**Spool manipulator for rolling mills**

**Who and why**
- Strip mills change empty steel spools by crane and sling: slow, and risky for the people nearby.
- They need a fixed hydraulic manipulator on one column that grips a spool in its rack, lifts it, swings it across and sets it down in line with the reel's mandrel.

**The spool and its places**
- Spools: 400 to 600 mm diameter, 2,000 mm long, up to 1,000 kg. The bore stays free for the mandrel.
- Both cradles hold the spool's axis 1,500 mm above the floor and leave 150 mm free at each end.
- Swing of 90° between them, with the spool pointing the same way throughout.
- Spool's centre at least 3.3 m from the column's centre at both places.

**Targets**
- Lift at 150 mm/s, swing at 8°/s; about ten spools an hour.
- Carry the spool with its underside at least 1.8 m up; stay under 6.0 m headroom.
- Set down within 5 mm.
- Hold the load if the pump stops or a line bursts. The spool must not slide out endways while swinging. Refuse loads over 110%.
- Pass a 125% load test on site.
- Run unloaded at the works on a plain floor, without anchors. Machine and test support together: 4.5 t at most.

**Site**
- Indoor mill hall with dust, scale and oil.
- Foundation: twelve M24 bolts at (±450, ±450), (±450, ±220) and (±220, ±450) mm, with 30 mm of grout.
- Oil: 160 bar, 20 L/min, three valve sections. Control supply: 24 V DC.

**Business**
- Three machines a year.
- Middle price: buyers pay for uptime, not for finish.
- The maker is a mill-equipment builder with fabrication, machining, boring and paint shops, and suppliers of castings, forgings, heat treatment, hydraulics and controls.

## Design

**What the spool asks of the machine**

The lift carries 1,000 kg of spool and, by estimate, 640 kg of mast, crossbeam and tongs: 16.1 kN. Masses of links below are estimates too. The other hard case is a clamped spool that touches an end guard and must slide into place. I allow 11 kN for that.

**Decisions**

1. **Lift at the arm's end, not on the column.** A carriage on the column would raise the jib as well, and its rollers would carry the whole overhang moment. Instead the jib stays level and a mast slides in a head at its nose. The price is headroom, because the mast rises above the head.

2. **A tie rod keeps the spool's direction.** A driven swivel at the nose would need its own motor, brake and encoder. A rod parallel to the 3,515 mm jib, on 400 mm cranks, does it without any. The cranks stand at 38°, so over the 98° swing they never come closer than 40° to the jib's line, and the lever stays at 257 mm or more.

3. **Hinges far apart.** The slew axis lies 580 mm in front of the column's centre, and the mast reaches 3,950 mm from it. Load, mast and tongs give 64 kNm there, the head about 19 and the jib about 10; with lines and cylinders, say 95 kNm.
   - Hinge plates 1,105 mm apart take 95 / 1.105 = 86 kN each.
   - On a 70 mm pin and the 47 mm of bush left by groove and chamfers, that is 26 MPa.
   - With hinges only 400 mm apart it would be 238 kN and 72 MPa.
   
   So the jib is 1,200 mm deep at its root and 400 mm at its nose: a 200 × 400 × 10 tube with tapered side plates and a keel below. Where the taper ends, about 32 kNm on the tube's 1,167 cm³ gives 27 MPa.

4. **A round column with four folded ribs.** The base sees about 111 kNm. The 610 × 8 tube alone has 2,248 cm³, so 49 MPa. The ribs stiffen it, and two serve as ducts, the back one for hoses and the left one for cables. Shared over the given bolt pattern, without help from weight and grout, the moment pulls a corner bolt with 111 × 0.636 / 1.81 = 39 kN, far below the 226 kN at which an M24 of class 8.8 yields.

5. **A cylinder for the swing.** A slewing ring and motor would give a full turn that nobody needs.
   - An 80/45 cylinder pulls 55 kN at 160 bar. Its shortest lever is 247 mm: 13.6 kNm.
   - Reaching 8°/s in one second takes about 4 kNm, and bush friction about 1.
   - At its longest lever, 400 mm, it needs 17 L/min.

6. **A pulling lift cylinder.** It hangs from an arch over the head, so its rod is in tension under load. The 63/36 annulus is 21 cm²: 28.3 kN at the 135 bar relief against 16.1 kN. At 150 mm/s it takes 19 L/min. Downward, a 25 bar relief limits the push on the rod to 7.8 kN.

7. **Rollers on the rail's faces, bronze pads on its edges.** The cylinder sits 160 mm in front of the mast's axis, which gives 2.6 kNm, or 3 kN at each of two roller levels 800 mm apart. Sideways the guard case rules. It brings 11 kN at the lip, 0.80 m below the lower pad, and some 6.8 kN downward 1 m from the mast: (11 × 1.60 + 6.8 × 1.0) / 0.8 = 31 kN on that pad. Four M16 screws at 225 Nm, about 77 kN each, hold each bracket by friction: 46 kN at 0.15. The lift then pulls 16.1 + 6.8 kN, and 5 more if the pads, loaded with 31 and 20 kN, rub at 0.1. That is 28 of its 28.3 kN, so the pads' friction must be measured and the relief's setting worked out anew before release.

8. **Two tongs round the outside.** An arm in the bore would stand where the mandrel enters. One tong in the middle would let a 2 m spool rock, so two grip it 1,890 mm apart, within the free ends.
   - Each jaw has two pads in a vee. Toothed sectors keep both jaws in step about the spool's centre.
   - A 63/36 cylinder at 65 bar pushes the jaw tops apart with 20 kN.
   - On a 600 mm spool the lower pads slope 30° and lift it into the vee. Friction there also works against the jaws: at 0.2 each pad presses with 5.17 / (0.475 + 0.2 × 0.398) = 9.3 kN, and the four lift 12.4 kN, against 9.8. At 0.3 they lift only 8.6 kN, and the spool stays on the lower pads.

9. **Guards for the raised spool.** Their faces are 2,070 mm apart, and flared lips lead the spool in. A channel 100 mm deep carries 9.7 kNm at its block with 161 MPa.

10. **Valves on the cylinders, not in the power unit.** Counterbalance or pilot check valves are flanged straight on the ports whose oil holds the load, so that a burst hose or tube leaves it held.
   - With a valve halfway along a tong's cylinder, a break in the short tube to the cap port would release that tong's grip. So one block covers both ports.
   - The slew cylinder's ports lie 675 mm apart. With one valve at the cap, a break in the tube to the gland would let the jib swing one way. So each port has its own valve, and the two tubes between them lie on the supply side.

    Pressure at the lift cylinder also weighs the spool.

11. **A test stand that lies on the floor.** Beams reach 5.3 m from the column, beyond the mast's 4.5 m, and struts brace the column. It carries no rated load.

**Making three a year**

- Patterns and dies cannot pay at this number, so the structure is S355 plate and tube (S235 for the test stand): cut, folded, sawn and MAG welded.
- Pivots are line-bored after welding, through all seats with one bar, so weld distortion does not tilt the pins.
- Uplift rings are turned once the weldments are measured, to leave 0.5 mm of play.
- Hinge pins: 42CrMo4, induction hardened and ground. Bushes and pads: bronze. The hinges, tie rod, jaw pivots and mast pads are greased.
- Mast rail: bright drawn flat, its tracks left bare and oiled.
- Bought: cylinders, valves, track rollers, drag chains, sensors, unions and terminal boxes.

**Getting oil and signals to the tongs**

Six hoses rise in the back rib to a removable lid. Two feed the slew cylinder. Four cross the root in a drag chain, run along the jib as 15 mm stainless tubes, and cross the nose in a second chain. A third chain hangs beside the mast; its two hoses and one cable go down inside the mast. Cables rise in the left rib and then follow the same way, in conduits along the jib.

**Order of assembly**

1. Weld, bore and paint the groups; set the column on its bolts.
2. Bring in the jib over its thrust ring; fit uplift ring, pins and keepers.
3. Hang the lift cylinder in the head, push the mast up from below, then bolt on and set the roller brackets.
4. Hang the head on the nose; pin the tie rod and slew cylinder.
5. Build the tongs on the crossbeam and bolt it under the mast.
6. Fit guards, tubes, chains and sensors; grease, bleed and run empty.

For service, brackets come off with the mast in place, and the duct lid lifts off with its hoses.

**Check against the brief**

Heights are from the mill floor: on 30 mm of grout the machine stands 145 mm lower than on its test stand.

- Three a year: met, no piece needs its own mould or pattern.
- Spool sizes: met, but open jaw tips are 620 mm apart, only 10 mm a side on the largest spool. How that spool seats when its surface is dry is to be tested. At friction 0.3 it doesn't at 65 bar; that takes about 75 bar at the tongs, for which jaws and guards must first be worked out.
- Cradles: met. The axis can go down to 1,381 mm or lower, and the pads begin 905 mm from the middle, where 850 is allowed.
- Swing: met, 98°. Limit switches impose creep speed over the last 8° at each end.
- Constant direction: met by the tie rod.
- Distance from the column: met, 3.7 m at the nearest.
- Speeds: met, 150 mm/s and 8°/s. The mast sinks at only about 105 mm/s.
- Ten spools an hour: to be tested.
- Underside of the carried spool: met, 2.02 m at a lift of 950 mm.
- Headroom: met, about 5.45 m at full stroke.
- Set-down within 5 mm: to be tested. It asks for 0.35 mm at the slew cylinder's shortest lever.
- Load held after failure: met if the pump stops, or if a hose or a tube bursts. None lies between a holding valve and the oil that it holds.
- Endways: met, but the flat guard covers only the top 36 mm of a 400 mm spool, and 127 mm of a 600 mm one. A point contact at the lip's tip may reach 280 MPa; to be tested.
- Over 110%: the controller weighs the spool 20 mm up and only sets it down again; to be tested.
- 125% test: the lift has 28.3 kN for 18.5, with the 110% check switched off, and the column's tube alone takes the 122 kNm with 54 MPa. A 600 mm spool may not rise fully into the vee, since 12.3 kN is then needed; to be tested. Dry, at 0.3, it would need 93 bar.
- Works run on a plain floor: met by the stand. At the swing's far end the mast hangs 0.15 m outside the line between two beams' ends, but the column stands 2.2 m inside it. The struts are welded to the column and have to be cut off before delivery.
- Mass: met, 3.9 t estimated with the stand.
- Foundation, oil and 24 V supply: met, with twelve 26 mm holes on the given pattern, at most 20 L/min through three valve sections, and 0.35 A for the sensors.
- Mill dust and oil: to be tested in service.
- Price: not costed.

design.py (build123d, millimetres) builds the pieces and their assembly, and ends with product, the parts list, where each made piece names the folder of its shop programs. Its other words: bodies: what moves as one, the first standing still; joins: how the copies of a body hold; joints: a tree, each at 0 in the pose drawn; stops: copies that meet at the end of a range; loops: pins that close a linkage; couples: gears, screws, belts and cables; cables: drawn only; order: each copy with the way it comes from, and how far; show: about six seconds of the product at work; stands: false if it is held, hung or bolted down; mounted: what a wall, door or bench holds; carries: the load of its use; yearly: how many are made in a year; spec: the ratings, loads, sizes and flows of such a product; drives: what moves each axis; tools: tool points with their payload. Part 1 of 5:

FILE: design.py
"""Hydraulic column manipulator for coil spools: slewing jib, head kept parallel by a tie rod, lifting mast, twin tongs."""

import math
from collections import namedtuple

from build123d import *


X, Y, Z = Vector(1, 0, 0), Vector(0, 1, 0), Vector(0, 0, 1)
ON_BASE = (Align.CENTER, Align.CENTER, Align.MIN)
UNDER = (Align.CENTER, Align.CENTER, Align.MAX)
SIDES = (-1, 1)
EYE = "eye"
LEAD_IN = 1
PRESS, RUNNING = 0.08, 0.06
CLOSE_IN = 0.07  # a bush's bore closes by so much as it is pressed in
CLEAR = {4: 4.5, 5: 5.5, 6: 6.6, 8: 9, 10: 11, 12: 13.5, 16: 17.5, 20: 22, 24: 26}

# ---- Test stand
STAND, STAND_HIGH, STAND_PLATE, STAND_WINDOW = 1040, 150, 25, 780
STAND_TUBE = (100, STAND_HIGH, 4, 8)  # width, height, wall, corner radius
FLOOR_FLANGE, FLOOR_WALL = 100, 6
FLOOR_LONG, FLOOR_SHORT = 4800, 2000  # the far ends
MAIN_STRUT_TUBE, STRUT_TUBE, PROP_TUBE = STAND_TUBE, (50, 50, 3, 6), (40, 40, 3, 6)

# ---- Column
# The short studs belong to the test stand. In service the base plate stands on 30 of grout, and its twelve holes take bolts M24 x 600, class 8.8,
# each with an anchor plate 100 x 100 x 20, cast 500 deep into a reinforced C25/30 block of 2800 x 2800 x 1200; one pulls 18 kN at the rated load
BASE, BASE_THICK, STUD, STUD_LONG, STUD_OUT, STUD_IN = 1000, 30, 24, 140, 450, 220
STUDS = [(a * x, b * y) for x, y in ((STUD_OUT, STUD_OUT), (STUD_OUT, STUD_IN), (STUD_IN, STUD_OUT)) for a in SIDES for b in SIDES]
BASE_Z = STAND_HIGH + STAND_PLATE
FOOT_Z, CAP_Z, CAP_THICK = BASE_Z + BASE_THICK, 3940, 10
COLUMN_D, COLUMN_WALL = 610, 8
RIB_OUT, RIB_WIDE, RIB_WALL, RIB_BEND = 460, 230, 8, 18
RIB_DEEP = RIB_OUT - math.sqrt((COLUMN_D / 2) ** 2 - (RIB_WIDE / 2 - RIB_WALL) ** 2)
GUSSET_OUT, GUSSET_HIGH, GUSSET_THICK = 570, 930, 12
CHEEK_OUT, CHEEK_THICK = 230, 15
CHEEK_DEEP = RIB_OUT - math.sqrt((COLUMN_D / 2) ** 2 - (CHEEK_OUT - CHEEK_THICK) ** 2)
SHELF_Z, SHELF_DEEP, SHELF_THICK = (3090, 3350, 3610), 165, 12
DUCT_X = 360  # the left rib is the duct for the cables, the back rib for the hoses
DUCT_MOUTH, DUCT_LID, DUCT_LID_SCREW, UNION_PITCH = (190, 100), (290, 120), (130, 40), 50
LID_UNIONS = [((k - 1.5) * UNION_PITCH, s * UNION_PITCH / 2) for s, count in zip(SIDES, (4, 2)) for k in range(count)]  # four hoses in front, the slew's two tubes behind
CAP_EAR, CAP_EAR_R, CAP_GLANDS = (520, 25), 35, (-60, -20, 20, 60)  # the slew's hoses hang from an ear of the cap
SLEW_TUBE_Z = (4400, 4090)
INLET_Z, INLET_COLUMNS, INLET_ROWS, INLET_SCREW = 540, (-25, 25), (-50, 0, 50), (45, 110)
BASE_BOX_Z, SWITCH_LEAD_Z, SLEW_LOOP_Z = 1300, 3110, 2990
RATING_Z, RATING_PLATE, RATING_SCREW = 2270, (170, 75, 1.5), 75

# ---- Slew axis
HINGE_Y, SLEW, SLEW_RANGE = -580, -7, (-95, 3)
HINGE_Z, HINGE_THICK, TONGUE_R = (2785, 3890), 50, 75
HINGE_PIN, HINGE_PIN_EDGE, HINGE_SEAT, HINGE_FLANGE, BUSH_FLANGE = 70, 3, 85, 115, 5
LUG_R, LUG_END, OUTER_LUG, INNER_LUG, INNER_LUG_Z = 90, 235, 25, 40, (2890, 3833)
UPLIFT_PLAY, BUSH_GROOVE, FLANGE_GROOVE = 0.5, (5, 1), (4, 1, 50)  # grease grooves: width, depth, and how far out
KEEPER_FROM, KEEPER_SCREW, KEEPER_THICK, PIN_HEAD, PIN_TAIL = 25, (55, 35), 10, 22, 5
CAM_R, CAM_THICK, SWITCH_R, SWITCH_ANGLES, SLOW_DOWN = 112, 6, 102, (146, 172), 8
CAM_ANGLES = (SWITCH_ANGLES[0] - SLEW - SLEW_RANGE[1] + SLOW_DOWN, SWITCH_ANGLES[1] - SLEW - SLEW_RANGE[0] - SLOW_DOWN)  # the cam leaves a switch before each end
SLEW_SWITCH_Z = 2965

# ---- Jib: its own frame has x from the slew axis to the nose
JIB_LONG, JIB_TOP, NOSE_DEEP, ROOT_DEEP, JIB_WIDE = 3515, 3950, 400, 1200, 200
JIB_TUBE = (JIB_WIDE, NOSE_DEEP, 10, 20)
NOSE_BOTTOM, ROOT_BOTTOM = JIB_TOP - NOSE_DEEP, JIB_TOP - ROOT_DEEP
ROOT_X, END_THICK, TUBE_END = 80, 20, 3380
SIDE_THICK, SIDE_LAP, SIDE_NOTCH, TAPER_END, KEEL_THICK, KEEL_NOSE = 8, 60, 260, 2480, 10, 3
TAPER = math.degrees(math.atan2(ROOT_DEEP - NOSE_DEEP, TAPER_END - LUG_END))
DIAPHRAGM_X = (800, 1340, 1600)  # the last two back the ends of the cylinder's lugs
JIB_HOLE, TUBE_HOLE_X, TUBE_HOLE_Z, SIDE_HOLE = 35, (310, 1245), 3800, (305, 2940)
TAB_X, SIGN_X, CLEAT_X = 1400, 2250, (880, 2930)
NOSE_R, SLEEVE = 100, (159, 5)

# ---- Parallelogram and slew cylinder
CRANK, CRANK_ANGLE, TIE_Z, TIE_TUBE = 400, 38, 3508, (60, 60, 4, 8)
TIE_EYE, TIE_EYE_R, TIE_EYE_OUT, TIE_EYE_IN, TIE_SEAT = 38, 42, 150, 60, 48
LINK_PIN, FORK_GAP, FORK_THICK, FORK_R = 40, 40, 20, 55
RAM_Z, RAM_ON_JIB = 3300, (1500, 200)

# ---- Head: its own frame has the mast's axis as z
HEAD_OFFSET = 435
GUIDE_Z, GUIDE_TOP, GUIDE_PLATE, GUIDE_HALF, GUIDE_FRONT, GUIDE_BACK = 3440, 4090, 20, 230, -245, 205
GUIDE_HIGH = GUIDE_TOP - GUIDE_Z - 2 * GUIDE_PLATE
GUIDE_EAVE, GUIDE_SIDE, GUIDE_REAR, GUIDE_RIB_Z = 30, 12, 15, 3790
POST_TUBE, POST_Y = (100, 150, 5, 10), -145
CLEVIS_THICK, CLEVIS_HALF, ARM_END, ARM_FROM, ARM_HALF, CLEVIS_GUSSET_X = 40, 200, 280, 200, 50, 60
UPPER_CLEVIS_Z, LOWER_CLEVIS_Z = JIB_TOP + BUSH_FLANGE, TIE_Z - CLEVIS_THICK / 2
BEAM_DEEP, BEAM_FLANGE, BEAM_WEB, FLANGE_THICK, BEAM_END_THICK, BEAM_END_HALF = 270, 140, 8, 12, 20, 105
GUARD_X, GUARD_TOP, GUARD_LONG, GUARD_WIDE, GUARD_DEEP = 1035, 3730, 1095, 230, 100
GUARD_THICK, GUARD_FLANGE, GUARD_BEND, GUARD_LIP, GUARD_FLARE = 10, 12, 25, 85, 15
GUARD_BLOCK, GUARD_BLOCK_THICK, GUARD_EYE_Z = (3445, 3705), 20, 3640
GUARD_PUSH = 11000  # newtons, to slide a clamped spool along its axis
BEAM_LONG = GUARD_X - BEAM_END_THICK - GUIDE_HALF
GUARD_SCREWS = [(y, z) for y in (-75, 75) for z in (3475, 3575, 3675)]
ARCH_HALF, ARCH_LEG, ARCH_TOP, ARCH_CHEEK_HALF, ARCH_CHEEK_R = 140, 50, 4590, 65, 40
HEAD_BOX_AT = (15, 3900)

# ---- Mast and lift axis
LIFT, LIFT_RAISED = 1000, 950  # the stroke, and where the controller ends it
MAST_TUBE, MAST_Z, MAST_TOP, MAST_CAP = (160, 160, 8, 16), 2190, 4420, 12
MAST_HALF = MAST_TUBE[0] / 2
RAIL_WIDE, RAIL_THICK, RAIL_Z, RAIL_TOP = 250, 25, 2310, 4395
ROLLER_D, ROLLER_STUD, ROLLER_X, ROLLER_OUT = 72, 24, 126, 75
ROLLER_Y = (MAST_HALF - ROLLER_D / 2, MAST_HALF + RAIL_THICK + ROLLER_D / 2)
RAIL_Y = MAST_HALF + RAIL_THICK / 2
BRACKET_X, BRACKET_THICK, BRACKET_HALF, PAD_PLAY, PAD_SCREW = 140, 20, 100, 0.2, 22
BRACKET_FOOT, BRACKET_SCREW_X, BRACKET_SCREW_PITCH, BRACKET_SCREW_COUNT = (134, 216, 20), 195, 48, 4  # the screws' clearance sets the pads' play
BRACKET_SCREWS = [(BRACKET_SCREW_X, (k - (BRACKET_SCREW_COUNT - 1) / 2) * BRACKET_SCREW_PITCH) for k in range(BRACKET_SCREW_COUNT)]
ECCENTRIC, ECCENTRIC_SEAT, TOMMY_HOLE = 0.5, 28, (6, 7)  # sets each roller against the rail
GUIDE_PAD, PAD_EDGE, PAD_GROOVE, PAD_FEED = (45, 70, BRACKET_X - RAIL_WIDE / 2 - PAD_PLAY), 2, (20, 4, 1.5), 3
LIFT_Y, LIFT_TOP_Z, LIFT_FOOT_Z, LIFT_PIN = -160, 4490, 2260, 30
LIFT_VALVE_Z, LIFT_TUBE, LIFT_TUBE_BEND, ROD_TUBE_X, TUBE_CLAMP_BOLT, TUBE_GUIDE = 4260, (12, 1.5), 30, 200, 13, 15
HEIGHT_SENSOR, MAST_SEAL, MAST_CABLE_X = (100, -112), 80, 26
FLANGE, FLANGE_PLATE, FLANGE_BOLT, FLANGE_DOWEL, DOWEL, DOWEL_PRESS = (330, 300), 20, (135, 120), 135, 12, 0.03
FLAG_Y, FLAG = 115, (40, 140, 10)
SWITCH_BAR, SWITCH_BAR_SLOT, SWITCH_BAR_SET, SWITCH_BAR_Y = (60, 390, 8), (140, 360), (315, 355), 135
OUTRIGGER_THICK, OUTRIGGER_BEND, OUTRIGGER_SCREW, OUTRIGGER_ARM, OUTRIGGER_TAB = 8, 20, 52, 60, 145

# ---- Crossbeam and tongs: a jaw's own frame has x outward from its pivot and y up
CROSS_TUBE, CROSS_Z = (150, 150, 6, 12), 2000
CROSS_HALF, CROSS_TOP = CROSS_TUBE[0] / 2, CROSS_Z + CROSS_TUBE[1] / 2
SADDLE_X, SADDLE_THICK, SADDLE_BOTTOM, SADDLE_TOP = 85, 12, 1945, MAST_Z - 2 * FLANGE_PLATE
TONG_X, PIVOT_Y, PIVOT_Z, JAW_CLOSE = 945, 155, 1976, 21
JAW_THICK, DOUBLER_THICK, EAR_THICK, JAW_EYE, JAW_EYE_R, TONG_PIN = 25, 15, 12, (20, 259), 32, 25
HUB_D, HUB_OUT, HUB_IN, HUB_SPIGOT, JAW_SEAT, JAW_PIN, JAW_SHANK, JAW_FLANGE, JAW_BUSH_LONG = 130, 35, 23, 100, 70, 60, 50, 90, 30
JAW_PLAY, JAW_HEAD = 0.3, (100, 10)
YOKE_FACE = JAW_THICK / 2 + HUB_IN + BUSH_FLANGE + JAW_PLAY  # inboard of the jaw's middle plane
JOURNAL = YOKE_FACE + JAW_THICK / 2 + HUB_OUT + BUSH_FLANGE + JAW_PLAY
YOKE_THICK, BOSS_D, BOSS_LONG, COVER_D, COVER_THICK = 20, 2 * (PIVOT_Y - CROSS_HALF), 100, 150, 12
CROSS_END = TONG_X - YOKE_FACE - YOKE_THICK
CROSS_VENT, CROSS_DIAPHRAGM, CROSS_DIAPHRAGM_GAP = 20, 15, 0.2  # the diaphragms are dressed to suit the tube
CROSS_DIAPHRAGM_X = CROSS_END - BOSS_LONG - CROSS_DIAPHRAGM / 2
PAD_SEATS = ((197, -335, 21), (210, -581, -24))  # middle of the seat, and its tilt
SEAT_RUN_OUT, SEAT_FILLET, SEAT_TIP = 12, 20, 3  # the seats run on past the holders into round inside corners
HOLDER, HOLDER_FLOOR, HOLDER_BOLT, JAW_PAD, JAW_PAD_SCREW = (140, 80, 60), 15, (40, 22), (140, 80, 15), 45
MODULE, PRESSURE_ANGLE, BACKLASH, SECTOR_THICK, SECTOR_TEETH, SECTOR_IN = 10, 20, 0.3, 25, 5, 80  # between jaw and yoke
SECTOR_BOLT, SECTOR_DOWEL, SECTOR_DOWEL_LONG = (96, 10), (122, 17), 45  # radius and angle
TEETH = 2 * PIVOT_Y // MODULE
JAW_SWITCH_Y, JAW_SWITCH_Z, JAW_SWITCH_SLOT, JAW_POST_X = (156, 244, 296), 2170, 12, TONG_X - 76
HOSE_CLAMP_X, HOSE_Y, HOSE_UP = (-610, -330, 330, 610), 16, 14
SPLITTER_X, SPOOL_SWITCH = 250, (680, 108, 1960)

# ---- Lines: drag chains, tubes, conduits
Chain = namedtuple("Chain", "wide high pitch screw mount")  # mount: the side of the bend that its ends are screwed on
LEVEL_CHAIN, HANGING_CHAIN = Chain(176, 56, 62, 45, -1), Chain(120, 50, 56, 30, 1)
CHAIN_END, CHAIN_PLATE, CHAIN_SIDE, CHAIN_BAR, CHAIN_PIN, CHAIN_BEND = 70, 10, 5, 5, 20, 24
CHAIN_SCREW, LINE_Z = 15, 4370
LINE_LEVELS, STAGGER = (-66, -30, 30, 66), 36  # the inner unions stand aside, so that a spanner passes between them
LINE_ASIDES = (0, STAGGER, STAGGER, 0)
BULKHEAD_X, BULKHEAD_THICK, BULKHEAD_BEND, BULKHEAD_EDGE, UPSTAND = 190, 6, 10, 28, (100, 10)
UNION_THREAD, UNION_HOLE, UNION_SEAT, UNION_NUT, UNION_TAIL, CABLE_HOLE = 22, 22.5, 16, 34, 60, 24
SLEW_CHAIN_FROM, NOSE_CHAIN_FROM = (-120, -370), (3160, 320)
HANG_X, HANG_Y, HANG_FROM, HANG_SHELF_Z, HANG_UNION = -145, -355, 3890, 4020, 34
JIB_LINE, JIB_LINE_BEND, JIB_LINE_Y, LINE_CLAMP_X, CLAMP_BOLT = (15, 1.5), 45, -60, (1070, 2940), 48
CONDUIT, CONDUIT_X, CONDUIT_Z, CONDUIT_PITCH, CONDUIT_POST_X = (16, 1.5), (880, 2700), 4075, 40, (1260, 2675)
CLAMP_HALF, CLAMP_WIDE, CLAMP_GAP, STRAP_THICK = 15, 25, 0.3, 8
COLUMN_POST, COLUMN_POST_TOP, UPSTAND_Z = (100, 100, 5, 10), 4200, 4130
BOX, BOX_LID, BOX_SCREW, LID_SCREW, BOX_WALL, BOX_HOLE, BOX_HOLE_D = (150, 140, 60), 8, 57, (65, 60), 4, 36, 36
TERMINAL = (36, 5.4, 44)
GLANDS, TOP_GLANDS = [(y, z) for z in (42, 18) for y in (-36, 0, 36)], [(x, 42) for x in (-36, 36)]
SWITCH_GAP, SWITCH_LONG, SWITCH_HOLE, SWITCH_SEAT = 3, 90, 18.5, 8
BOX_CABLES, BOX_LEADS = [(-5, 7), (4, 9), (10, 1)], [(-4, -8), (4, -8), (11, -7)]  # where they pass the base box's floor
HOSE, MAST_HOSE, BRANCH_HOSE, CABLE, LEAD = 19, 16, 13, 8, 5  # outside diameters: 3/8, 5/16 and 1/4 inch hose, cables of 7 and 12 cores, sensor lead
LEAST_BEND = {HOSE: 90, MAST_HOSE: 85, BRANCH_HOSE: 75, CABLE: 27, LEAD: 17}  # radii; the hoses are compact two-wire hose, EN 857 2SC
LOCK_WASHER = {10: (10.7, 16.6, 2), 16: (17, 25.4, 3.4), 24: (25.3, 39, 3.4)}  # wedge lock pairs, DIN 25201: bore, outside, thickness


def polar(radius, angle):
    return Vector(radius * math.cos(math.radians(angle)), radius * math.sin(math.radians(angle)))


def at(x, y, z, up=Z, along=None):
    """A place: origin, the way of the piece's z and of its x."""
    return Plane((x, y, z), x_dir=(Y if abs(up.X) > 0.9 else X) if along is None else along, z_dir=up).location


def upright(x, y, z, along, thick):
    """The place of a plate that stands on edge, with its middle plane through the point."""
    up = along.cross(Z)
    return Plane(Vector(x, y, z) - up * thick / 2, x_dir=along, z_dir=up).location


def spot(place, *point):
    return (place * Pos(Vector(*point))).position


def way(place, direction):
    return spot(place, direction) - place.position


# ---- Frames of the links, and what is worked out from them
JIB = Location((0, HINGE_Y, 0), (0, 0, SLEW))
NOSE = spot(JIB, JIB_LONG, 0, 0)
HEAD = Location(NOSE - Y * HEAD_OFFSET)
ANCHOR = Vector(0, HINGE_Y) + polar(CRANK, CRANK_ANGLE)
TIE = Location(ANCHOR + Z * TIE_Z, (0, 0, SLEW))
LEVER = HEAD * Location((0, HEAD_OFFSET, 0), (0, 0, CRANK_ANGLE))

Ram = namedtuple("Ram", "bore outside rod stroke closed neck cap piston gland pin eye_r eye_wide collar")
slew_ram_long = lambda turn: (spot(JIB * Rot(0, 0, turn), *RAM_ON_JIB) - ANCHOR).length
TONG_OPEN = 2 * (PIVOT_Y + JAW_EYE[0])
TONG_SHUT = 2 * (PIVOT_Y + Vector(JAW_EYE).rotate(Axis.Z, -JAW_CLOSE).X)
SLEW_RAM = Ram(80, 95, 45, slew_ram_long(SLEW_RANGE[0]) - slew_ram_long(SLEW_RANGE[1]), slew_ram_long(SLEW_RANGE[1]), 100, 110, 60, 70, LINK_PIN, 45, 39, 3)
LIFT_RAM = Ram(63, 75, 36, LIFT, LIFT_TOP_Z - LIFT_FOOT_Z - LIFT, 45, 25, 45, 55, LIFT_PIN, 35, 39, 3)
TONG_RAM = Ram(63, 73, 36, TONG_SHUT - TONG_OPEN, TONG_OPEN, 44, 20, 26, 35, TONG_PIN, 24, 24, 0)
RAM_RECESS, RAM_PORT = 12, 8  # the ports open into recesses of cap and gland, beyond the piston's travel
ram_bore = lambda ram: (ram.neck + ram.cap, ram.neck + ram.cap + ram.stroke + ram.piston)
ram_ports = lambda ram: (ram_bore(ram)[0] - RAM_RECESS / 2, ram_bore(ram)[1] + RAM_RECESS / 2)
LIFT_PORT_Z = [LIFT_TOP_Z - along for along in ram_ports(LIFT_RAM)]
TONG_PORTS = ram_ports(TONG_RAM)
CHECK_VALVE_AT = sum(TONG_PORTS) / 2
RAM_FOOT, RAM_TIP = ANCHOR + Z * RAM_Z, spot(JIB, *RAM_ON_JIB, RAM_Z)
RAM_WAY = (RAM_TIP - RAM_FOOT).normalized()
SLEW_BARREL = at(*RAM_FOOT, RAM_WAY, -Z)
SLEW_PAD, TONG_PAD, LIFT_PAD = (65, 250), 45, 50  # the valves' seats: over the cylinder's axis, and along it
SLEW_SEATS = SLEW_PAD[1], sum(ram_ports(SLEW_RAM)) - SLEW_PAD[1]  # one on the cap's port, one on the gland's
SLEW_PLUG, HOLDING_VALVE, HOLDING_SCREW, TRANSDUCER = (90, 150), (90, 70, 40), 30, 70
VALVE, VALVE_PORT, VALVE_SCREW, CHECK_VALVE, CHECK_SCREW, NIPPLE = (120, 60, 40), 40, 20, (274, 30, 25), 16, 25
CHECK_SCREWS = [port - CHECK_VALVE_AT + s * CHECK_SCREW for port in TONG_PORTS for s in SIDES]  # on both sides of each port

chain_screws = lambda chain: [(a * CHAIN_SCREW, b * chain.screw) for a in SIDES for b in SIDES]  # from the middle of an end bracket: along, across
Run = namedtuple("Run", "chain bends hinges ends")


def drag_chain(chain, start, *runs):
    """A drag chain from its fixed end, by runs of (hinges, angle at each). Its ends have x out of the chain, and the mounting face toward -z."""
    bends, reach = [angle for count, angle in runs for _ in range(count)], CHAIN_END + chain.high / 2
    hinges = [start * Pos(reach, 0) * Rot(0, 0, bends[0])]
    for angle in bends[1:]:
        hinges.append(hinges[-1] * Pos(chain.pitch, 0) * Rot(0, 0, angle))
    return Run(chain, bends, hinges, [start * at(0, 0, 0, -Y * chain.mount, -X), hinges[-1] * at(reach, 0, 0, -Y * chain.mount, X)])


SLEW_CHAIN = drag_chain(LEVEL_CHAIN, at(*SLEW_CHAIN_FROM, LINE_Z, Z, -X), (5, 16), (8, 12), (4, 0), (6, 2), (5, (82 + SLEW) / 5))
NOSE_CHAIN = drag_chain(LEVEL_CHAIN, JIB * at(*NOSE_CHAIN_FROM, LINE_Z, -Z, Y), (5, (90 + SLEW) / 5), (4, 0), (19, 180 / 19))
MAST_CHAIN = drag_chain(HANGING_CHAIN, HEAD * at(HANG_X, HANG_Y, HANG_FROM, -Y, -Z), (10, 0), (11, 16), (1, 4), (18, 0))
BULKHEADS, BULKHEAD_BACK = SLEW_CHAIN.ends + NOSE_CHAIN.ends, LEVEL_CHAIN.high / 2 + BULKHEAD_THICK
ROOT_LINE_X, ROOT_LINE_Y, _ = (JIB.inverse() * BULKHEADS[1]).position
NOSE_LINE_X = NOSE_CHAIN_FROM[0]
HEAD_LINE_X, HEAD_LINE_Y, _ = (HEAD.inverse() * BULKHEADS[3]).position
HANG_TO_X, _, HANG_TO = (HEAD.inverse() * MAST_CHAIN.ends[1]).position
UPSTAND_TOP = LINE_Z + LEVEL_CHAIN.wide / 2
STRAP_Y = JIB_LINE_Y + CLAMP_HALF + STRAP_THICK / 2
NOSE_POST_X = NOSE_LINE_X - BULKHEAD_BACK - UPSTAND[1] / 2
OUTRIGGER_X, OUTRIGGER_Z = HANG_TO_X - HANGING_CHAIN.high / 2, HANG_TO - CHAIN_END

ROOT_SOCKET_Y = ROOT_LINE_Y + BULKHEAD_X + UNION_SEAT
NOSE_SOCKET_Y = NOSE_CHAIN_FROM[1] - BULKHEAD_X - UNION_SEAT
JIB_LINE_ROUTE, INNER_LINE_ROUTE = [[(ROOT_LINE_X - aside, ROOT_SOCKET_Y, 0), (ROOT_LINE_X - aside, ROOT_SOCKET_Y + 100, 0), (ROOT_LINE_X + 130, ROOT_SOCKET_Y + 100, 0),
                                     (ROOT_LINE_X + 130, JIB_LINE_Y, 0), (NOSE_LINE_X + aside, JIB_LINE_Y, 0), (NOSE_LINE_X + aside, NOSE_SOCKET_Y, 0)] for aside in (0, STAGGER)]
CAP_TOP, SLEW_TUBE_FROM = CAP_Z + CAP_THICK, (LID_UNIONS[4][0], DUCT_X + LID_UNIONS[4][1])
SLEW_TUBE_ROUTE = [(*SLEW_TUBE_FROM, CAP_TOP + BULKHEAD_THICK + UNION_SEAT), (*SLEW_TUBE_FROM, SLEW_TUBE_Z[0]), (*CAP_EAR, SLEW_TUBE_Z[1]), (*CAP_EAR, CAP_TOP + UNION_SEAT)]
EAR_UNIONS = [(CAP_EAR[0] + k * UNION_PITCH, CAP_EAR[1]) for k in range(2)]
VALVE_X, VALVE_SOCKET_Y, RAM_SOCKET_Y, LIFT_TUBE_Y = -ARCH_HALF - VALVE[2] / 2, LIFT_Y - VALVE[1] / 2 - 3, LIFT_Y - 40, GUIDE_FRONT - CLAMP_HALF
HOLDING_X, HOLDING_SOCKET_Y = LIFT_PAD + HOLDING_VALVE[2] / 2, LIFT_Y - HOLDING_VALVE[1] / 2 - 3
CAP_TUBE_ROUTE = [(VALVE_X, VALVE_SOCKET_Y, LIFT_VALVE_Z + VALVE_PORT), (VALVE_X, LIFT_TUBE_Y, LIFT_VALVE_Z + VALVE_PORT), (0, LIFT_TUBE_Y, LIFT_VALVE_Z + VALVE_PORT),
                  (0, LIFT_TUBE_Y, LIFT_PORT_Z[0]), (0, RAM_SOCKET_Y, LIFT_PORT_Z[0])]
ROD_TUBE_ROUTE = [(VALVE_X, VALVE_SOCKET_Y, LIFT_VALVE_Z - VALVE_PORT), (VALVE_X, LIFT_TUBE_Y, LIFT_VALVE_Z - VALVE_PORT), (VALVE_X, LIFT_TUBE_Y, GUIDE_TOP + 35),
                  (ROD_TUBE_X, LIFT_TUBE_Y, GUIDE_TOP + 35), (ROD_TUBE_X, LIFT_TUBE_Y, LIFT_PORT_Z[1]), (HOLDING_X, LIFT_TUBE_Y, LIFT_PORT_Z[1]), (HOLDING_X, HOLDING_SOCKET_Y, LIFT_PORT_Z[1])]

# ---- Members of the stand: place, length, and the normals of the two saw cuts in the member's own frame
Member = namedtuple("Member", "place long start end")


def member(first, last, start=None, end=None, across=None):
    axis = (last - first).normalized()
    place = at(*first, axis, axis.cross(Z) if across is None else across)
    cuts = [Z if n is None else way(place.inverse(), n if n.dot(axis) > 0 else -n) for n in (start, end)]
    return Member(place, (last - first).length, *cuts)


def floor_beam(x, y, angle, long, face, across=Z):
    first = Vector(x, y, STAND_HIGH / 2)
    return member(first, first + polar(long, angle), face, across=across)


STAND_MID = (STAND - STAND_TUBE[0]) / 2
STAND_SIDE = member(Vector(-STAND_MID, -STAND_MID, STAND_HIGH / 2), Vector(STAND_MID, -STAND_MID, STAND_HIGH / 2), X - Y, X + Y)
SIDE_BEAM, FRONT_BEAM = floor_beam(STAND / 2, 100, 0, FLOOR_LONG, X), floor_beam(-110, -STAND / 2, -90, FLOOR_LONG, Y)
BRACED_BEAM, SKEW_BEAM = floor_beam(STAND / 2, -125, -26, FLOOR_LONG, X), floor_beam(430, -STAND / 2, -50, FLOOR_LONG, Y)
BACK_BEAM = floor_beam(-STAND / 2, 75, -130, FLOOR_SHORT, X, -Z)
on_beam = lambda beam, along: spot(beam.place, 0, FLOOR_FLANGE / 2, along) + Z * STAND_HIGH / 2
MAIN_STRUT = member(Vector(RIB_WIDE / 2, -370, 1690), on_beam(BRACED_BEAM, 1760), X, Z)
FRONT_STRUT = member(Vector(-(RIB_WIDE + STRUT_TUBE[0]) / 2, -345, 1880), Vector(-(RIB_WIDE + STRUT_TUBE[0]) / 2, -1795, STAND_HIGH), None, Z)
SIDE_STRUT_ENDS = Vector(-375, -RIB_WIDE / 2, 2030), on_beam(BACK_BEAM, 1400)
SIDE_STRUT_WAY = (SIDE_STRUT_ENDS[1] - SIDE_STRUT_ENDS[0]).normalized()
SIDE_STRUT = member(*SIDE_STRUT_ENDS, Y, Z, Y.cross(SIDE_STRUT_WAY).rotate(Axis((0, 0, 0), SIDE_STRUT_WAY), 45))
PROP_FOOT = Vector(-445, 335, FOOT_Z)
PROP_FACE = max((way(SIDE_STRUT.place, n) for n in (X, -X, Y, -Y)), key=lambda n: n.dot(PROP_FOOT - SIDE_STRUT_ENDS[0]))
STRUT_PROP = member(spot(SIDE_STRUT.place, 0, 0, 970) + PROP_FACE * STRUT_TUBE[0] / 2, PROP_FOOT, PROP_FACE, Z)


# ======== Sketches and features that several pieces share
def outline(*corners):
    """A face, counter-clockwise. A corner is (x, y), (x, y, fillet radius), or (x, y, radius, EYE): the edge wraps round that centre."""
    points, wraps = [Vector(*c[:2]) for c in corners], [c[2] if len(c) > 3 else 0 for c in corners]
    sides, turns = [], []
    for a, b, ra, rb in zip(points, points[1:] + points[:1], wraps, wraps[1:] + wraps[:1]):
        run = (b - a).normalized().rotate(Axis.Z, -math.degrees(math.asin((rb - ra) / (b - a).length)))
        sides.append((a + run.cross(Z) * ra, b + run.cross(Z) * rb, run))
    for corner, point, before, after in zip(corners, points, sides[-1:] + sides[:-1], sides):
        back = corner[2] * math.tan(math.radians(before[2].get_angle(after[2])) / 2) if len(corner) == 3 else 0
        turns.append((before[1] - before[2] * back, before[2], after[0] + after[2] * back))
    edges = []
    for (start, run, end), following in zip(turns, turns[1:] + turns[:1]):
        if (end - start).length > 1e-6:
            edges.append(Edge.make_tangent_arc(start, run, end))
        edges.append(Edge.make_line(end, following[0]))
    return Face(Wire(edges))


def oblong(x0, x1, y0, y1, r=0):
    return outline((x0, y0, r), (x1, y0, r), (x1, y1, r), (x0, y1, r))


def xy(point, *more):
    return (point.X, point.Y, *more)


def holes(d, *centres):
    with Locations(*centres):
        Hole(d / 2)


def bores(d, thick, *centres):
    """Reamed or line-bored seats, with a lead-in at both mouths."""
    with Locations(*[at(x, y, z, up) for x, y in centres for z, up in ((thick, Z), (0, -Z))]):
        CounterSinkHole(d / 2, d / 2 + LEAD_IN, counter_sink_angle=90)


def pocket(d, deep, *places):
    with Locations(*places):
        Cylinder(d / 2, deep, align=UNDER, mode=Mode.SUBTRACT)


def tapped(d, pitch, deep, *places):
    """Blind threads, over a core hole that is three pitches deeper."""
    pocket(d, deep, *places)
    pocket(round(d - pitch + 0.01, 1), deep + 3 * pitch, *places)


def hexagon(flats, z0, z1, place=Location()):
    extrude(place * Pos(0, 0, z0) * outline(*[xy(polar(flats / math.sqrt(3), 60 * k)) for k in range(6)]), z1 - z0)


def boss(d, z0, z1, place=Location(), mode=Mode.ADD):
    with Locations(place * Pos(0, 0, z0)):
        Cylinder(d / 2, z1 - z0, align=ON_BASE, mode=mode)


def turned(*steps, bore=0, edge=LEAD_IN):
    """The half section of a turned piece, from z = 0 up: steps of (diameter, length), with both ends and the bore chamfered."""
    points, z = [], 0
    for d, long in steps:
        points += [(d / 2, z), (d / 2, z + long)]
        z += long
    first, last = points[0][0], points[-1][0]
    points = [(first - edge, 0), (first, edge), *points[1:-1], (last, z - edge), (last - edge, z)]
    inside = [(bore / 2 + edge, z), (bore / 2, z - edge), (bore / 2, edge), (bore / 2 + edge, 0)] if bore else [(0, z), (0, 0)]
    return Plane.XZ * outline(*points, *inside)


def hollow(wide, high, wall, r):
    return oblong(-wide / 2, wide / 2, -high / 2, high / 2, r) - oblong(wall - wide / 2, wide / 2 - wall, wall - high / 2, high / 2 - wall, r - wall)


def channel(wide, deep, wall, bend=0):
    """A channel's section: its back on the x axis, its legs toward +y."""
    half, out = wide / 2, bend and bend + wall
    return outline((-half, 0, out), (half, 0, out), (half, deep), (half - wall, deep), (half - wall, wall, bend), (wall - half, wall, bend), (wall - half, deep), (-half, deep))


def ring(d, wall):
    return Face(Wire.make_circle(d / 2), [Wire.make_circle(d / 2 - wall)])


def sawn(section, cut):
    with BuildPart() as part:
        extrude(Pos(0, 0, -300) * section, cut.long + 600, dir=Z)
        split(bisect_by=Plane((0, 0, 0), z_dir=cut.start), keep=Keep.TOP)
        split(bisect_by=Plane((0, 0, cut.long), z_dir=cut.end), keep=Keep.BOTTOM)
    return part.part


def length_of(section, long):
    with BuildPart() as part:
        extrude(section, long, dir=Z)
    return part.part


def bent_tube(route, bend, d, wall):
    with BuildPart() as part:
        with BuildLine() as line:
            FilletPolyline(*route, radius=bend)
        with BuildSketch(Plane(route[0], z_dir=Vector(route[1]) - Vector(route[0]))):
            Circle(d / 2)
            Circle(d / 2 - wall, mode=Mode.SUBTRACT)
        sweep(path=line.line)
    return part.part


KEEPER_HOLES = [(KEEPER_SCREW[0], s * KEEPER_SCREW[1]) for s in SIDES]
FLOOR_CHANNEL = channel(STAND_HIGH, FLOOR_FLANGE, FLOOR_WALL)


# ======== Test stand
def make_stand_tube():
    return sawn(hollow(*STAND_TUBE), STAND_SIDE)


def make_stand_plate():
    with BuildPart() as part:
        with BuildSketch():
            RectangleRounded(STAND, STAND, 10)
            RectangleRounded(STAND_WINDOW, STAND_WINDOW, 60, mode=Mode.SUBTRACT)
        extrude(amount=STAND_PLATE)
        holes(STUD, *STUDS)
    return part.part


def make_floor_beam():
    return sawn(FLOOR_CHANNEL, SIDE_BEAM)


def make_braced_beam():
    return sawn(FLOOR_CHANNEL, BRACED_BEAM)


def make_skew_beam():
    return sawn(FLOOR_CHANNEL, SKEW_BEAM)


def make_back_beam():
    return sawn(FLOOR_CHANNEL, BACK_BEAM)


def make_main_strut():
    return sawn(hollow(*MAIN_STRUT_TUBE), MAIN_STRUT)


def make_front_strut():
    return sawn(hollow(*STRUT_TUBE), FRONT_STRUT)


def make_side_strut():
    return sawn(hollow(*STRUT_TUBE), SIDE_STRUT)


def make_strut_prop():
    return sawn(hollow(*PROP_TUBE), STRUT_PROP)


# ======== Column
def make_base_plate():
    with BuildPart() as part:
        with BuildSketch():
            RectangleRounded(BASE, BASE, 20)
            Circle(30, mode=Mode.SUBTRACT)  # drain
        extrude(amount=BASE_THICK)
        holes(CLEAR[STUD], *STUDS)
    return part.part


def make_column_tube():
    return length_of(ring(COLUMN_D, COLUMN_WALL), CAP_Z - FOOT_Z)


def rib(long):
    return length_of(channel(RIB_WIDE, RIB_DEEP, RIB_WALL, RIB_BEND), long)


def on_leg(side, z, shift=0):
    """A place on the outside of a rib's leg, at a height over the floor."""
    return at(side * RIB_WIDE / 2, RIB_OUT - DUCT_X + shift, z - FOOT_Z, X * side, Y)


def make_back_rib():
    with BuildPart() as part:
        add(rib(CAP_Z - FOOT_Z))
        extrude(on_leg(-1, INLET_Z) * oblong(-48, 48, -80, 80, 15), -RIB_WALL, mode=Mode.SUBTRACT)  # hose inlet
        pocket(8, RIB_WALL, *[on_leg(-1, INLET_Z + b * INLET_SCREW[1], a * INLET_SCREW[0]) for a in SIDES for b in SIDES])
    return part.part


def make_front_rib():
    with BuildPart() as part:
        add(rib(HINGE_Z[0] - FOOT_Z))
        pocket(4, RIB_WALL, *[at(s * RATING_SCREW, 0, RATING_Z - FOOT_Z, -Y) for s in SIDES])
    return part.part


def make_hinge_rib():
    return rib(HINGE_Z[1] - HINGE_Z[0] - HINGE_THICK)


def make_duct_rib():
    with BuildPart() as part:
        add(rib(CAP_Z - FOOT_Z))
        pocket(5, RIB_WALL, *[on_leg(-1, BASE_BOX_Z + s * BOX_SCREW) for s in SIDES])
        pocket(BOX_HOLE_D, RIB_WALL, on_leg(-1, BASE_BOX_Z, -BOX_HOLE))  # cables from the terminal box
        pocket(CABLE_HOLE, RIB_WALL, on_leg(1, SWITCH_LEAD_Z))  # leads of the slew switches
    return part.part


def make_hose_rib():
    return rib(CAP_Z - FOOT_Z)


DUCT_LID_SCREWS = [(a * DUCT_LID_SCREW[0], b * DUCT_LID_SCREW[1]) for a in SIDES for b in SIDES]


def make_cap():
    half = RIB_WIDE / 2
    with BuildPart() as part:
        extrude(outline((CHEEK_OUT, -RIB_OUT, 10), (RIB_OUT, -half, 10), (RIB_OUT, CAP_EAR[1] - CAP_EAR_R, 10), (*EAR_UNIONS[1], CAP_EAR_R, EYE), (RIB_OUT, CAP_EAR[1] + CAP_EAR_R, 10), (RIB_OUT, half, 10),
                        (half, RIB_OUT, 10), (-half, RIB_OUT, 10), (-RIB_OUT, half, 10), (-RIB_OUT, -half, 10), (-CHEEK_OUT, -RIB_OUT, 10)), CAP_THICK)
        with BuildSketch():
            with Locations((0, DUCT_X)):
                RectangleRounded(*DUCT_MOUTH, 15)
        extrude(amount=CAP_THICK, mode=Mode.SUBTRACT)
        holes(8, *[(x, DUCT_X + y) for x, y in DUCT_LID_SCREWS])
        holes(UNION_HOLE, *EAR_UNIONS)
        holes(16, *[(-DUCT_X, y) for y in CAP_GLANDS])
        holes(12, (DUCT_X, 0), (SLEW_CHAIN_FROM[0] - CHAIN_END / 2, -245))  # vents
    return part.part


def make_duct_lid():  # lifts off with its six hoses
    with BuildPart() as part:
        with BuildSketch():
            RectangleRounded(*DUCT_LID, 10)
        extrude(amount=BULKHEAD_THICK)
        holes(UNION_HOLE, *LID_UNIONS)
        holes(CLEAR[8], *DUCT_LID_SCREWS)
    return part.part


def make_base_gusset():
    root = COLUMN_D / 2
    with BuildPart() as part:
        extrude(outline((root + 20, 0), (GUSSET_OUT, 0), (GUSSET_OUT, 25), (root + 45, GUSSET_HIGH, 15), (root, GUSSET_HIGH), (root, 20)), GUSSET_THICK)
    return part.part


def make_hinge_plate():
    with BuildPart() as part:
        extrude(outline((0, HINGE_Y, TONGUE_R, EYE), (TONGUE_R, -RIB_OUT, 20), (CHEEK_OUT, -RIB_OUT), (CHEEK_OUT, CHEEK_DEEP - RIB_OUT), (-CHEEK_OUT, CHEEK_DEEP - RIB_OUT),
                        (-CHEEK_OUT, -RIB_OUT), (-TONGUE_R, -RIB_OUT, 20)), HINGE_THICK)
        holes(COLUMN_D, (0, 0))
        holes(20, (0, -DUCT_X))  # vents the rib
        bores(HINGE_SEAT, HINGE_THICK, (0, HINGE_Y))
    return part.part


def make_cheek():
    return length_of(oblong(0, CHEEK_DEEP, 0, HINGE_Z[1] - HINGE_Z[0] - HINGE_THICK), CHEEK_THICK)


def make_shelf():
    half = (CHEEK_OUT - CHEEK_THICK - RIB_WIDE / 2) / 2
    return length_of(oblong(-half, half, 0, SHELF_DEEP), SHELF_THICK)


def make_anchor_lug():
    with BuildPart() as part:
        extrude(outline(xy(ANCHOR, FORK_R, EYE), (430, -RIB_WIDE / 2), (310, -RIB_WIDE / 2), (CHEEK_OUT, -235), (CHEEK_OUT, -395)), FORK_THICK)
        bores(LINK_PIN, FORK_THICK, xy(ANCHOR))
    return part.part


SLEW_SWITCHES = [xy(Vector(0, HINGE_Y) + polar(SWITCH_R, angle)) for angle in SWITCH_ANGLES]


def make_switch_plate():
    with BuildPart() as part:
        extrude(outline((-89, -RIB_OUT), (-128, -540, 20), (-128, -592, 15), (-72, -592, 15), (-40, -RIB_OUT)), SWITCH_SEAT)
        holes(SWITCH_HOLE, *SLEW_SWITCHES)
    return part.part


def make_column_post():
    return length_of(hollow(*COLUMN_POST), COLUMN_POST_TOP - CAP_Z - CAP_THICK)


def make_post_lid():
    half = COLUMN_POST[0] / 2 - 3
    return length_of(oblong(-half, half, -half, half, 8), 6)


def upstand(foot):
    """Flat bar that carries a bulkhead and the end of a drag chain."""
    half, top = UPSTAND[0] / 2, UPSTAND_TOP - foot
    with BuildPart() as part:
        extrude(outline((-half, 0), (half, 0), (half, top, 10), (-half, top, 10)), UPSTAND[1])
        holes(8, *[(a, LINE_Z - foot + b) for a, b in chain_screws(LEVEL_CHAIN)])
    return part.part


def make_column_upstand():
    return upstand(UPSTAND_Z)


INLETS = [(x, y) for y in INLET_ROWS for x in INLET_COLUMNS]


def make_inlet_plate():
    with BuildPart() as part:
        extrude(oblong(-65, 65, -130, 130, 10), BULKHEAD_THICK)
        holes(UNION_HOLE, *INLETS)
        holes(CLEAR[8], *[(a * INLET_SCREW[0], b * INLET_SCREW[1]) for a in SIDES for b in SIDES])
    return part.part


def make_rating_plate():
    with BuildPart() as part:
        with BuildSketch():
            RectangleRounded(*RATING_PLATE[:2], 4)
        extrude(amount=RATING_PLATE[2])
        holes(CLEAR[4], *[(s * RATING_SCREW, 0) for s in SIDES])
    return part.part


# ======== Bushes and pins
HINGE_BUSH = ((HINGE_FLANGE, BUSH_FLANGE), (HINGE_SEAT + PRESS, HINGE_THICK - 1))
JAW_BUSH = ((JAW_FLANGE, BUSH_FLANGE), (JAW_SEAT + PRESS, JAW_BUSH_LONG))
TIE_BUSH = ((TIE_SEAT + PRESS, TIE_EYE),)
THRUST_RING = ((HINGE_FLANGE, INNER_LUG_Z[0] - HINGE_Z[0] - HINGE_THICK - BUSH_FLANGE),)
ROLLER_ECCENTRIC = ((44, BRACKET_X - ROLLER_X), (ECCENTRIC_SEAT - RUNNING, BRACKET_THICK - 1))
THRUST_BORE = HINGE_PIN + 0.5
UPLIFT_RING = ((HINGE_FLANGE, HINGE_Z[1] - INNER_LUG_Z[1] - INNER_LUG - UPLIFT_PLAY),)
HINGE_GROOVE_Z, TIE_GROOVE_Z, FLANGE_GROOVES = BUSH_FLANGE + HINGE_THICK / 2, TIE_EYE / 2, 4


def sleeve(steps, bore, groove=None):
    """A turned sleeve; groove: the level of a ring groove that takes grease round its bore."""
    with BuildPart() as part:
        revolve(turned(*steps, bore=bore), Axis.Z)
        if groove:
            boss(bore + 2 * BUSH_GROOVE[1], groove - BUSH_GROOVE[0] / 2, groove + BUSH_GROOVE[0] / 2, mode=Mode.SUBTRACT)
    return part.part


def make_hinge_bush():
    wide, deep, out = FLANGE_GROOVE
    with BuildPart() as part:
        add(sleeve(HINGE_BUSH, HINGE_PIN + CLOSE_IN, HINGE_GROOVE_Z))
        with BuildSketch():
            with PolarLocations(0, FLANGE_GROOVES // 2, angular_range=180):
                SlotCenterToCenter(2 * out, wide)  # spread the grease over the thrust face
        extrude(amount=deep, mode=Mode.SUBTRACT)
    return part.part


def make_jaw_bush():
    return sleeve(JAW_BUSH, JAW_PIN + CLOSE_IN)


def make_tie_bush():
    return sleeve(TIE_BUSH, LINK_PIN + CLOSE_IN, TIE_GROOVE_Z)


def make_thrust_ring():
    return sleeve(THRUST_RING, THRUST_BORE)


def make_uplift_ring():  # keeps the jib and the head from riding up their pins; each is faced to the gap measured on its weldments, less the play
    return sleeve(UPLIFT_RING, THRUST_BORE)


def make_roller_eccentric():  # turned by a bar in its rim, then clamped by the roller's nut
    (d, rim), tommy = ROLLER_ECCENTRIC[0], TOMMY_HOLE
    with BuildPart() as part:
        revolve(turned(*ROLLER_ECCENTRIC, edge=0.5), Axis.Z)
        holes(ROLLER_STUD, (ECCENTRIC, 0))
        pocket(*tommy, at(-d / 2, 0, rim / 2, -X))
    return part.part


# Hinge pins, from the keeper's end: length, and for the nipple at each end, how far from it grease comes out: at a bush's groove, and at its thrust face
LOWER_PIN_Z, UPPER_PIN_Z, NOSE_PIN_Z = ROOT_BOTTOM - OUTER_LUG - PIN_HEAD, JIB_TOP + OUTER_LUG + PIN_HEAD, UPPER_CLEVIS_Z + CLEVIS_THICK + PIN_HEAD
LOWER_PIN_TOP, THRUST_Z = INNER_LUG_Z[0] + INNER_LUG + PIN_TAIL, HINGE_Z[0] + HINGE_THICK + BUSH_FLANGE
LOWER_PIN = (LOWER_PIN_TOP - LOWER_PIN_Z, [[THRUST_Z - HINGE_GROOVE_Z - LOWER_PIN_Z], [LOWER_PIN_TOP - THRUST_Z]])
UPPER_PIN = (UPPER_PIN_Z - INNER_LUG_Z[1] + PIN_TAIL, [[UPPER_PIN_Z - HINGE_Z[1] - HINGE_THICK / 2]])
NOSE_PIN = (NOSE_PIN_Z - LOWER_CLEVIS_Z + PIN_TAIL, [[NOSE_PIN_Z - UPPER_CLEVIS_Z + z for z in (0, HINGE_GROOVE_Z)], [NOSE_BOTTOM + HINGE_THICK / 2 - LOWER_CLEVIS_Z + PIN_TAIL]])
GREASE_WAY, GREASE_HOLE, GREASE_THREAD, CENTRE_HOLE, KEEPER_SLOT = 9, 6, 10, 5, KEEPER_THICK + 0.5


def drill_point(d, angle, place):
    with Locations(place):
        Cone(0, d / 2, d / 2 / math.tan(math.radians(angle / 2)), align=UNDER, mode=Mode.SUBTRACT)


def grease_way(mouth, outlets):
    """Thread for a nipple, the way along the axis, and cross holes that open on both flanks of the pin, square to its load"""
    deep = max(outlets) + 5
    pocket(10, GREASE_THREAD, mouth)
    pocket(GREASE_WAY, deep, mouth)
    drill_point(GREASE_WAY, 118, mouth * Pos(0, 0, -deep))
    for outlet in outlets:
        boss(GREASE_HOLE, -HINGE_PIN, HINGE_PIN, mouth * at(0, 0, -outlet, Y), Mode.SUBTRACT)


def hinge_pin(long, outlets):
    with BuildPart() as part:
        revolve(turned((HINGE_PIN - RUNNING, long), edge=HINGE_PIN_EDGE), Axis.Z)
        with Locations((KEEPER_FROM, 0, PIN_HEAD - KEEPER_SLOT)):
            Box(20, HINGE_PIN, KEEPER_SLOT, align=(Align.MIN, Align.CENTER, Align.MIN), mode=Mode.SUBTRACT)
        drill_point(2 * CENTRE_HOLE * math.tan(math.radians(30)), 60, at(0, 0, long))
        for mouth, fed in zip((at(0, 0, 0, -Z), at(0, 0, long)), outlets):
            grease_way(mouth, fed)
    return part.part


def make_lower_pin():
    return hinge_pin(*LOWER_PIN)


def make_upper_pin():
    return hinge_pin(*UPPER_PIN)


def make_nose_pin():
    return hinge_pin(*NOSE_PIN)


def make_keeper():
    with BuildPart() as part:
        extrude(oblong(KEEPER_FROM + 0.3, KEEPER_SCREW[0] + 20, -KEEPER_SCREW[1] - 20, KEEPER_SCREW[1] + 20, 6), KEEPER_THICK)
        holes(CLEAR[12], *KEEPER_HOLES)
    return part.part


# Headed pins, from the head: steps, and the thread in the far end (size, pitch, depth)
HEAD_THICK, FORK_WIDE, TONG_FORK = 8, FORK_GAP + 2 * FORK_THICK, DOUBLER_THICK + JAW_THICK + EAR_THICK
LINK_PIN_STEPS = ((LINK_PIN + 14, HEAD_THICK), (LINK_PIN - RUNNING, FORK_WIDE + 0.5))
LIFT_PIN_STEPS = ((LIFT_PIN + 18, HEAD_THICK), (LIFT_PIN - RUNNING, FORK_WIDE + 0.5))
TONG_PIN_STEPS = ((TONG_PIN + 11, HEAD_THICK), (TONG_PIN - RUNNING, TONG_FORK + 0.5))
JAW_PIN_STEPS = (JAW_HEAD, (JAW_PIN - RUNNING, JOURNAL), (JAW_SHANK - 0.04, YOKE_THICK + BOSS_LONG - 1))
PIN_THREAD, JAW_PIN_THREAD, JAW_GREASE, WASHER_THICK = (10, 1.5, 20), (16, 2, 30), JAW_HEAD[1] + JOURNAL / 2, 5
LINK_GREASE, PIN_STOP, STOP_PLAY = HEAD_THICK + FORK_WIDE / 2, (12, 30), 0.3
pin_flat = lambda steps: round(steps[1][0]) / 2 + 2  # a flat on the head, against a stop on the lug, keeps the pin from turning


def headed_pin(steps, thread, grease=0, flat=True):
    with BuildPart() as part:
        revolve(turned(*steps), Axis.Z)
        tapped(*thread, at(0, 0, sum(long for _, long in steps)))
        if grease:
            grease_way(at(0, 0, 0, -Z), [grease])
        if flat:
            with Locations((pin_flat(steps), 0)):
                Box(20, *steps[0], align=(Align.MIN, Align.CENTER, Align.MIN), mode=Mode.SUBTRACT)
    return part.part


def make_link_pin():
    return headed_pin(LINK_PIN_STEPS, PIN_THREAD, LINK_GREASE)


def make_lift_pin():
    return headed_pin(LIFT_PIN_STEPS, PIN_THREAD)


def make_tong_pin():
    return headed_pin(TONG_PIN_STEPS, PIN_THREAD)

def make_jaw_pin():
    return headed_pin(JAW_PIN_STEPS, JAW_PIN_THREAD, JAW_GREASE, flat=False)


def make_pin_stop():
    return length_of(oblong(0, PIN_STOP[0], -PIN_STOP[1] / 2, PIN_STOP[1] / 2), HEAD_THICK)


def make_link_washer():
    return length_of(ring(52, (52 - CLEAR[10]) / 2), WASHER_THICK)


def make_pin_washer():
    return length_of(ring(38, (38 - CLEAR[10]) / 2), WASHER_THICK)


def make_pin_cover():
    return length_of(ring(COVER_D, (COVER_D - CLEAR[16]) / 2), COVER_THICK)


# ======== Jib
TUBE_X = ROOT_X + END_THICK
KEEL_LONG = (ROOT_DEEP - NOSE_DEEP - KEEL_THICK * math.cos(math.radians(TAPER))) / math.sin(math.radians(TAPER))
KEEL_END = KEEL_LONG + (KEEL_THICK - KEEL_NOSE) / math.tan(math.radians(TAPER))
KEEL = JIB * Location((LUG_END, 0, ROOT_BOTTOM), (0, -TAPER, 0))
keel_top = lambda x: ROOT_BOTTOM + (x - LUG_END) * math.tan(math.radians(TAPER)) + KEEL_THICK / math.cos(math.radians(TAPER))


def make_jib_tube():
    with BuildPart() as part:
        extrude(hollow(*JIB_TUBE), TUBE_END - TUBE_X, dir=Z)
        with Locations(*[at(0, TUBE_HOLE_Z - JIB_TOP + NOSE_DEEP / 2, x - TUBE_X, X) for x in TUBE_HOLE_X]):
            Hole(JIB_HOLE / 2)
    return part.part


def make_jib_side():
    lap = NOSE_BOTTOM + SIDE_LAP
    with BuildPart() as part:
        extrude(outline((ROOT_X, ROOT_BOTTOM), (LUG_END, ROOT_BOTTOM), (TAPER_END, NOSE_BOTTOM), (TAPER_END, lap, 10), (SIDE_NOTCH, lap, 15), (SIDE_NOTCH, JIB_TOP - 25, 10),
                        (ROOT_X, JIB_TOP - 25)), SIDE_THICK)
        holes(JIB_HOLE, SIDE_HOLE)
    return part.part


def make_root_plate():
    return length_of(oblong(-JIB_WIDE / 2, JIB_WIDE / 2, 0, ROOT_DEEP), END_THICK)


def make_nose_plate():
    return length_of(oblong(-JIB_WIDE / 2, JIB_WIDE / 2, 0, NOSE_DEEP), END_THICK)


def make_keel():
    """Its tip is bevelled, to lie flat under the tube."""
    with BuildPart() as part:
        extrude(Plane.XZ * outline((0, 0), (KEEL_END, 0), (KEEL_END, KEEL_NOSE), (KEEL_LONG, KEEL_THICK), (0, KEEL_THICK)), JIB_WIDE / 2, both=True)
    return part.part


def diaphragm(x):
    half, low = JIB_WIDE / 2, keel_top(x + KEEL_THICK / 2) - NOSE_BOTTOM
    with BuildPart() as part:
        extrude(outline((-half, 0), (-half, low + 20), (20 - half, low), (half - 20, low), (half, low + 20), (half, 0)), KEEL_THICK)
        with BuildSketch():
            with Locations((0, low / 2)):
                SlotOverall(-low - 140, 80, rotation=90)
        extrude(amount=KEEL_THICK, mode=Mode.SUBTRACT)
    return part.part


def make_long_diaphragm():
    return diaphragm(DIAPHRAGM_X[0])


def make_middle_diaphragm():
    return diaphragm(DIAPHRAGM_X[1])


def make_short_diaphragm():
    return diaphragm(DIAPHRAGM_X[2])


def make_outer_lug():
    half = JIB_WIDE / 2 + SIDE_THICK
    with BuildPart() as part:
        extrude(outline((0, 0, LUG_R, EYE), (ROOT_X, -half), (LUG_END, -half), (LUG_END, half), (ROOT_X, half)), OUTER_LUG)
        bores(HINGE_PIN, OUTER_LUG, (0, 0))
        holes(12, *KEEPER_HOLES)
    return part.part


def make_inner_lug():
    with BuildPart() as part:
        extrude(outline((0, 0, LUG_R, EYE), (ROOT_X, -JIB_WIDE / 2), (ROOT_X, JIB_WIDE / 2)), INNER_LUG)
        bores(HINGE_PIN, INNER_LUG, (0, 0))
    return part.part


def make_slew_cam():
    with BuildPart() as part:
        with BuildSketch():
            add(ring(2 * CAM_R, 42))
            Polygon((0, 0), *[xy(polar(3 * CAM_R, angle)) for angle in CAM_ANGLES], align=None, mode=Mode.INTERSECT)
        extrude(amount=CAM_THICK)
    return part.part


def make_nose_tongue():
    back = TUBE_END + END_THICK - JIB_LONG
    with BuildPart() as part:
        extrude(outline((0, 0, NOSE_R, EYE), (back, JIB_WIDE / 2), (back, -JIB_WIDE / 2)), HINGE_THICK)
        bores(HINGE_SEAT, HINGE_THICK, (0, 0))
    return part.part
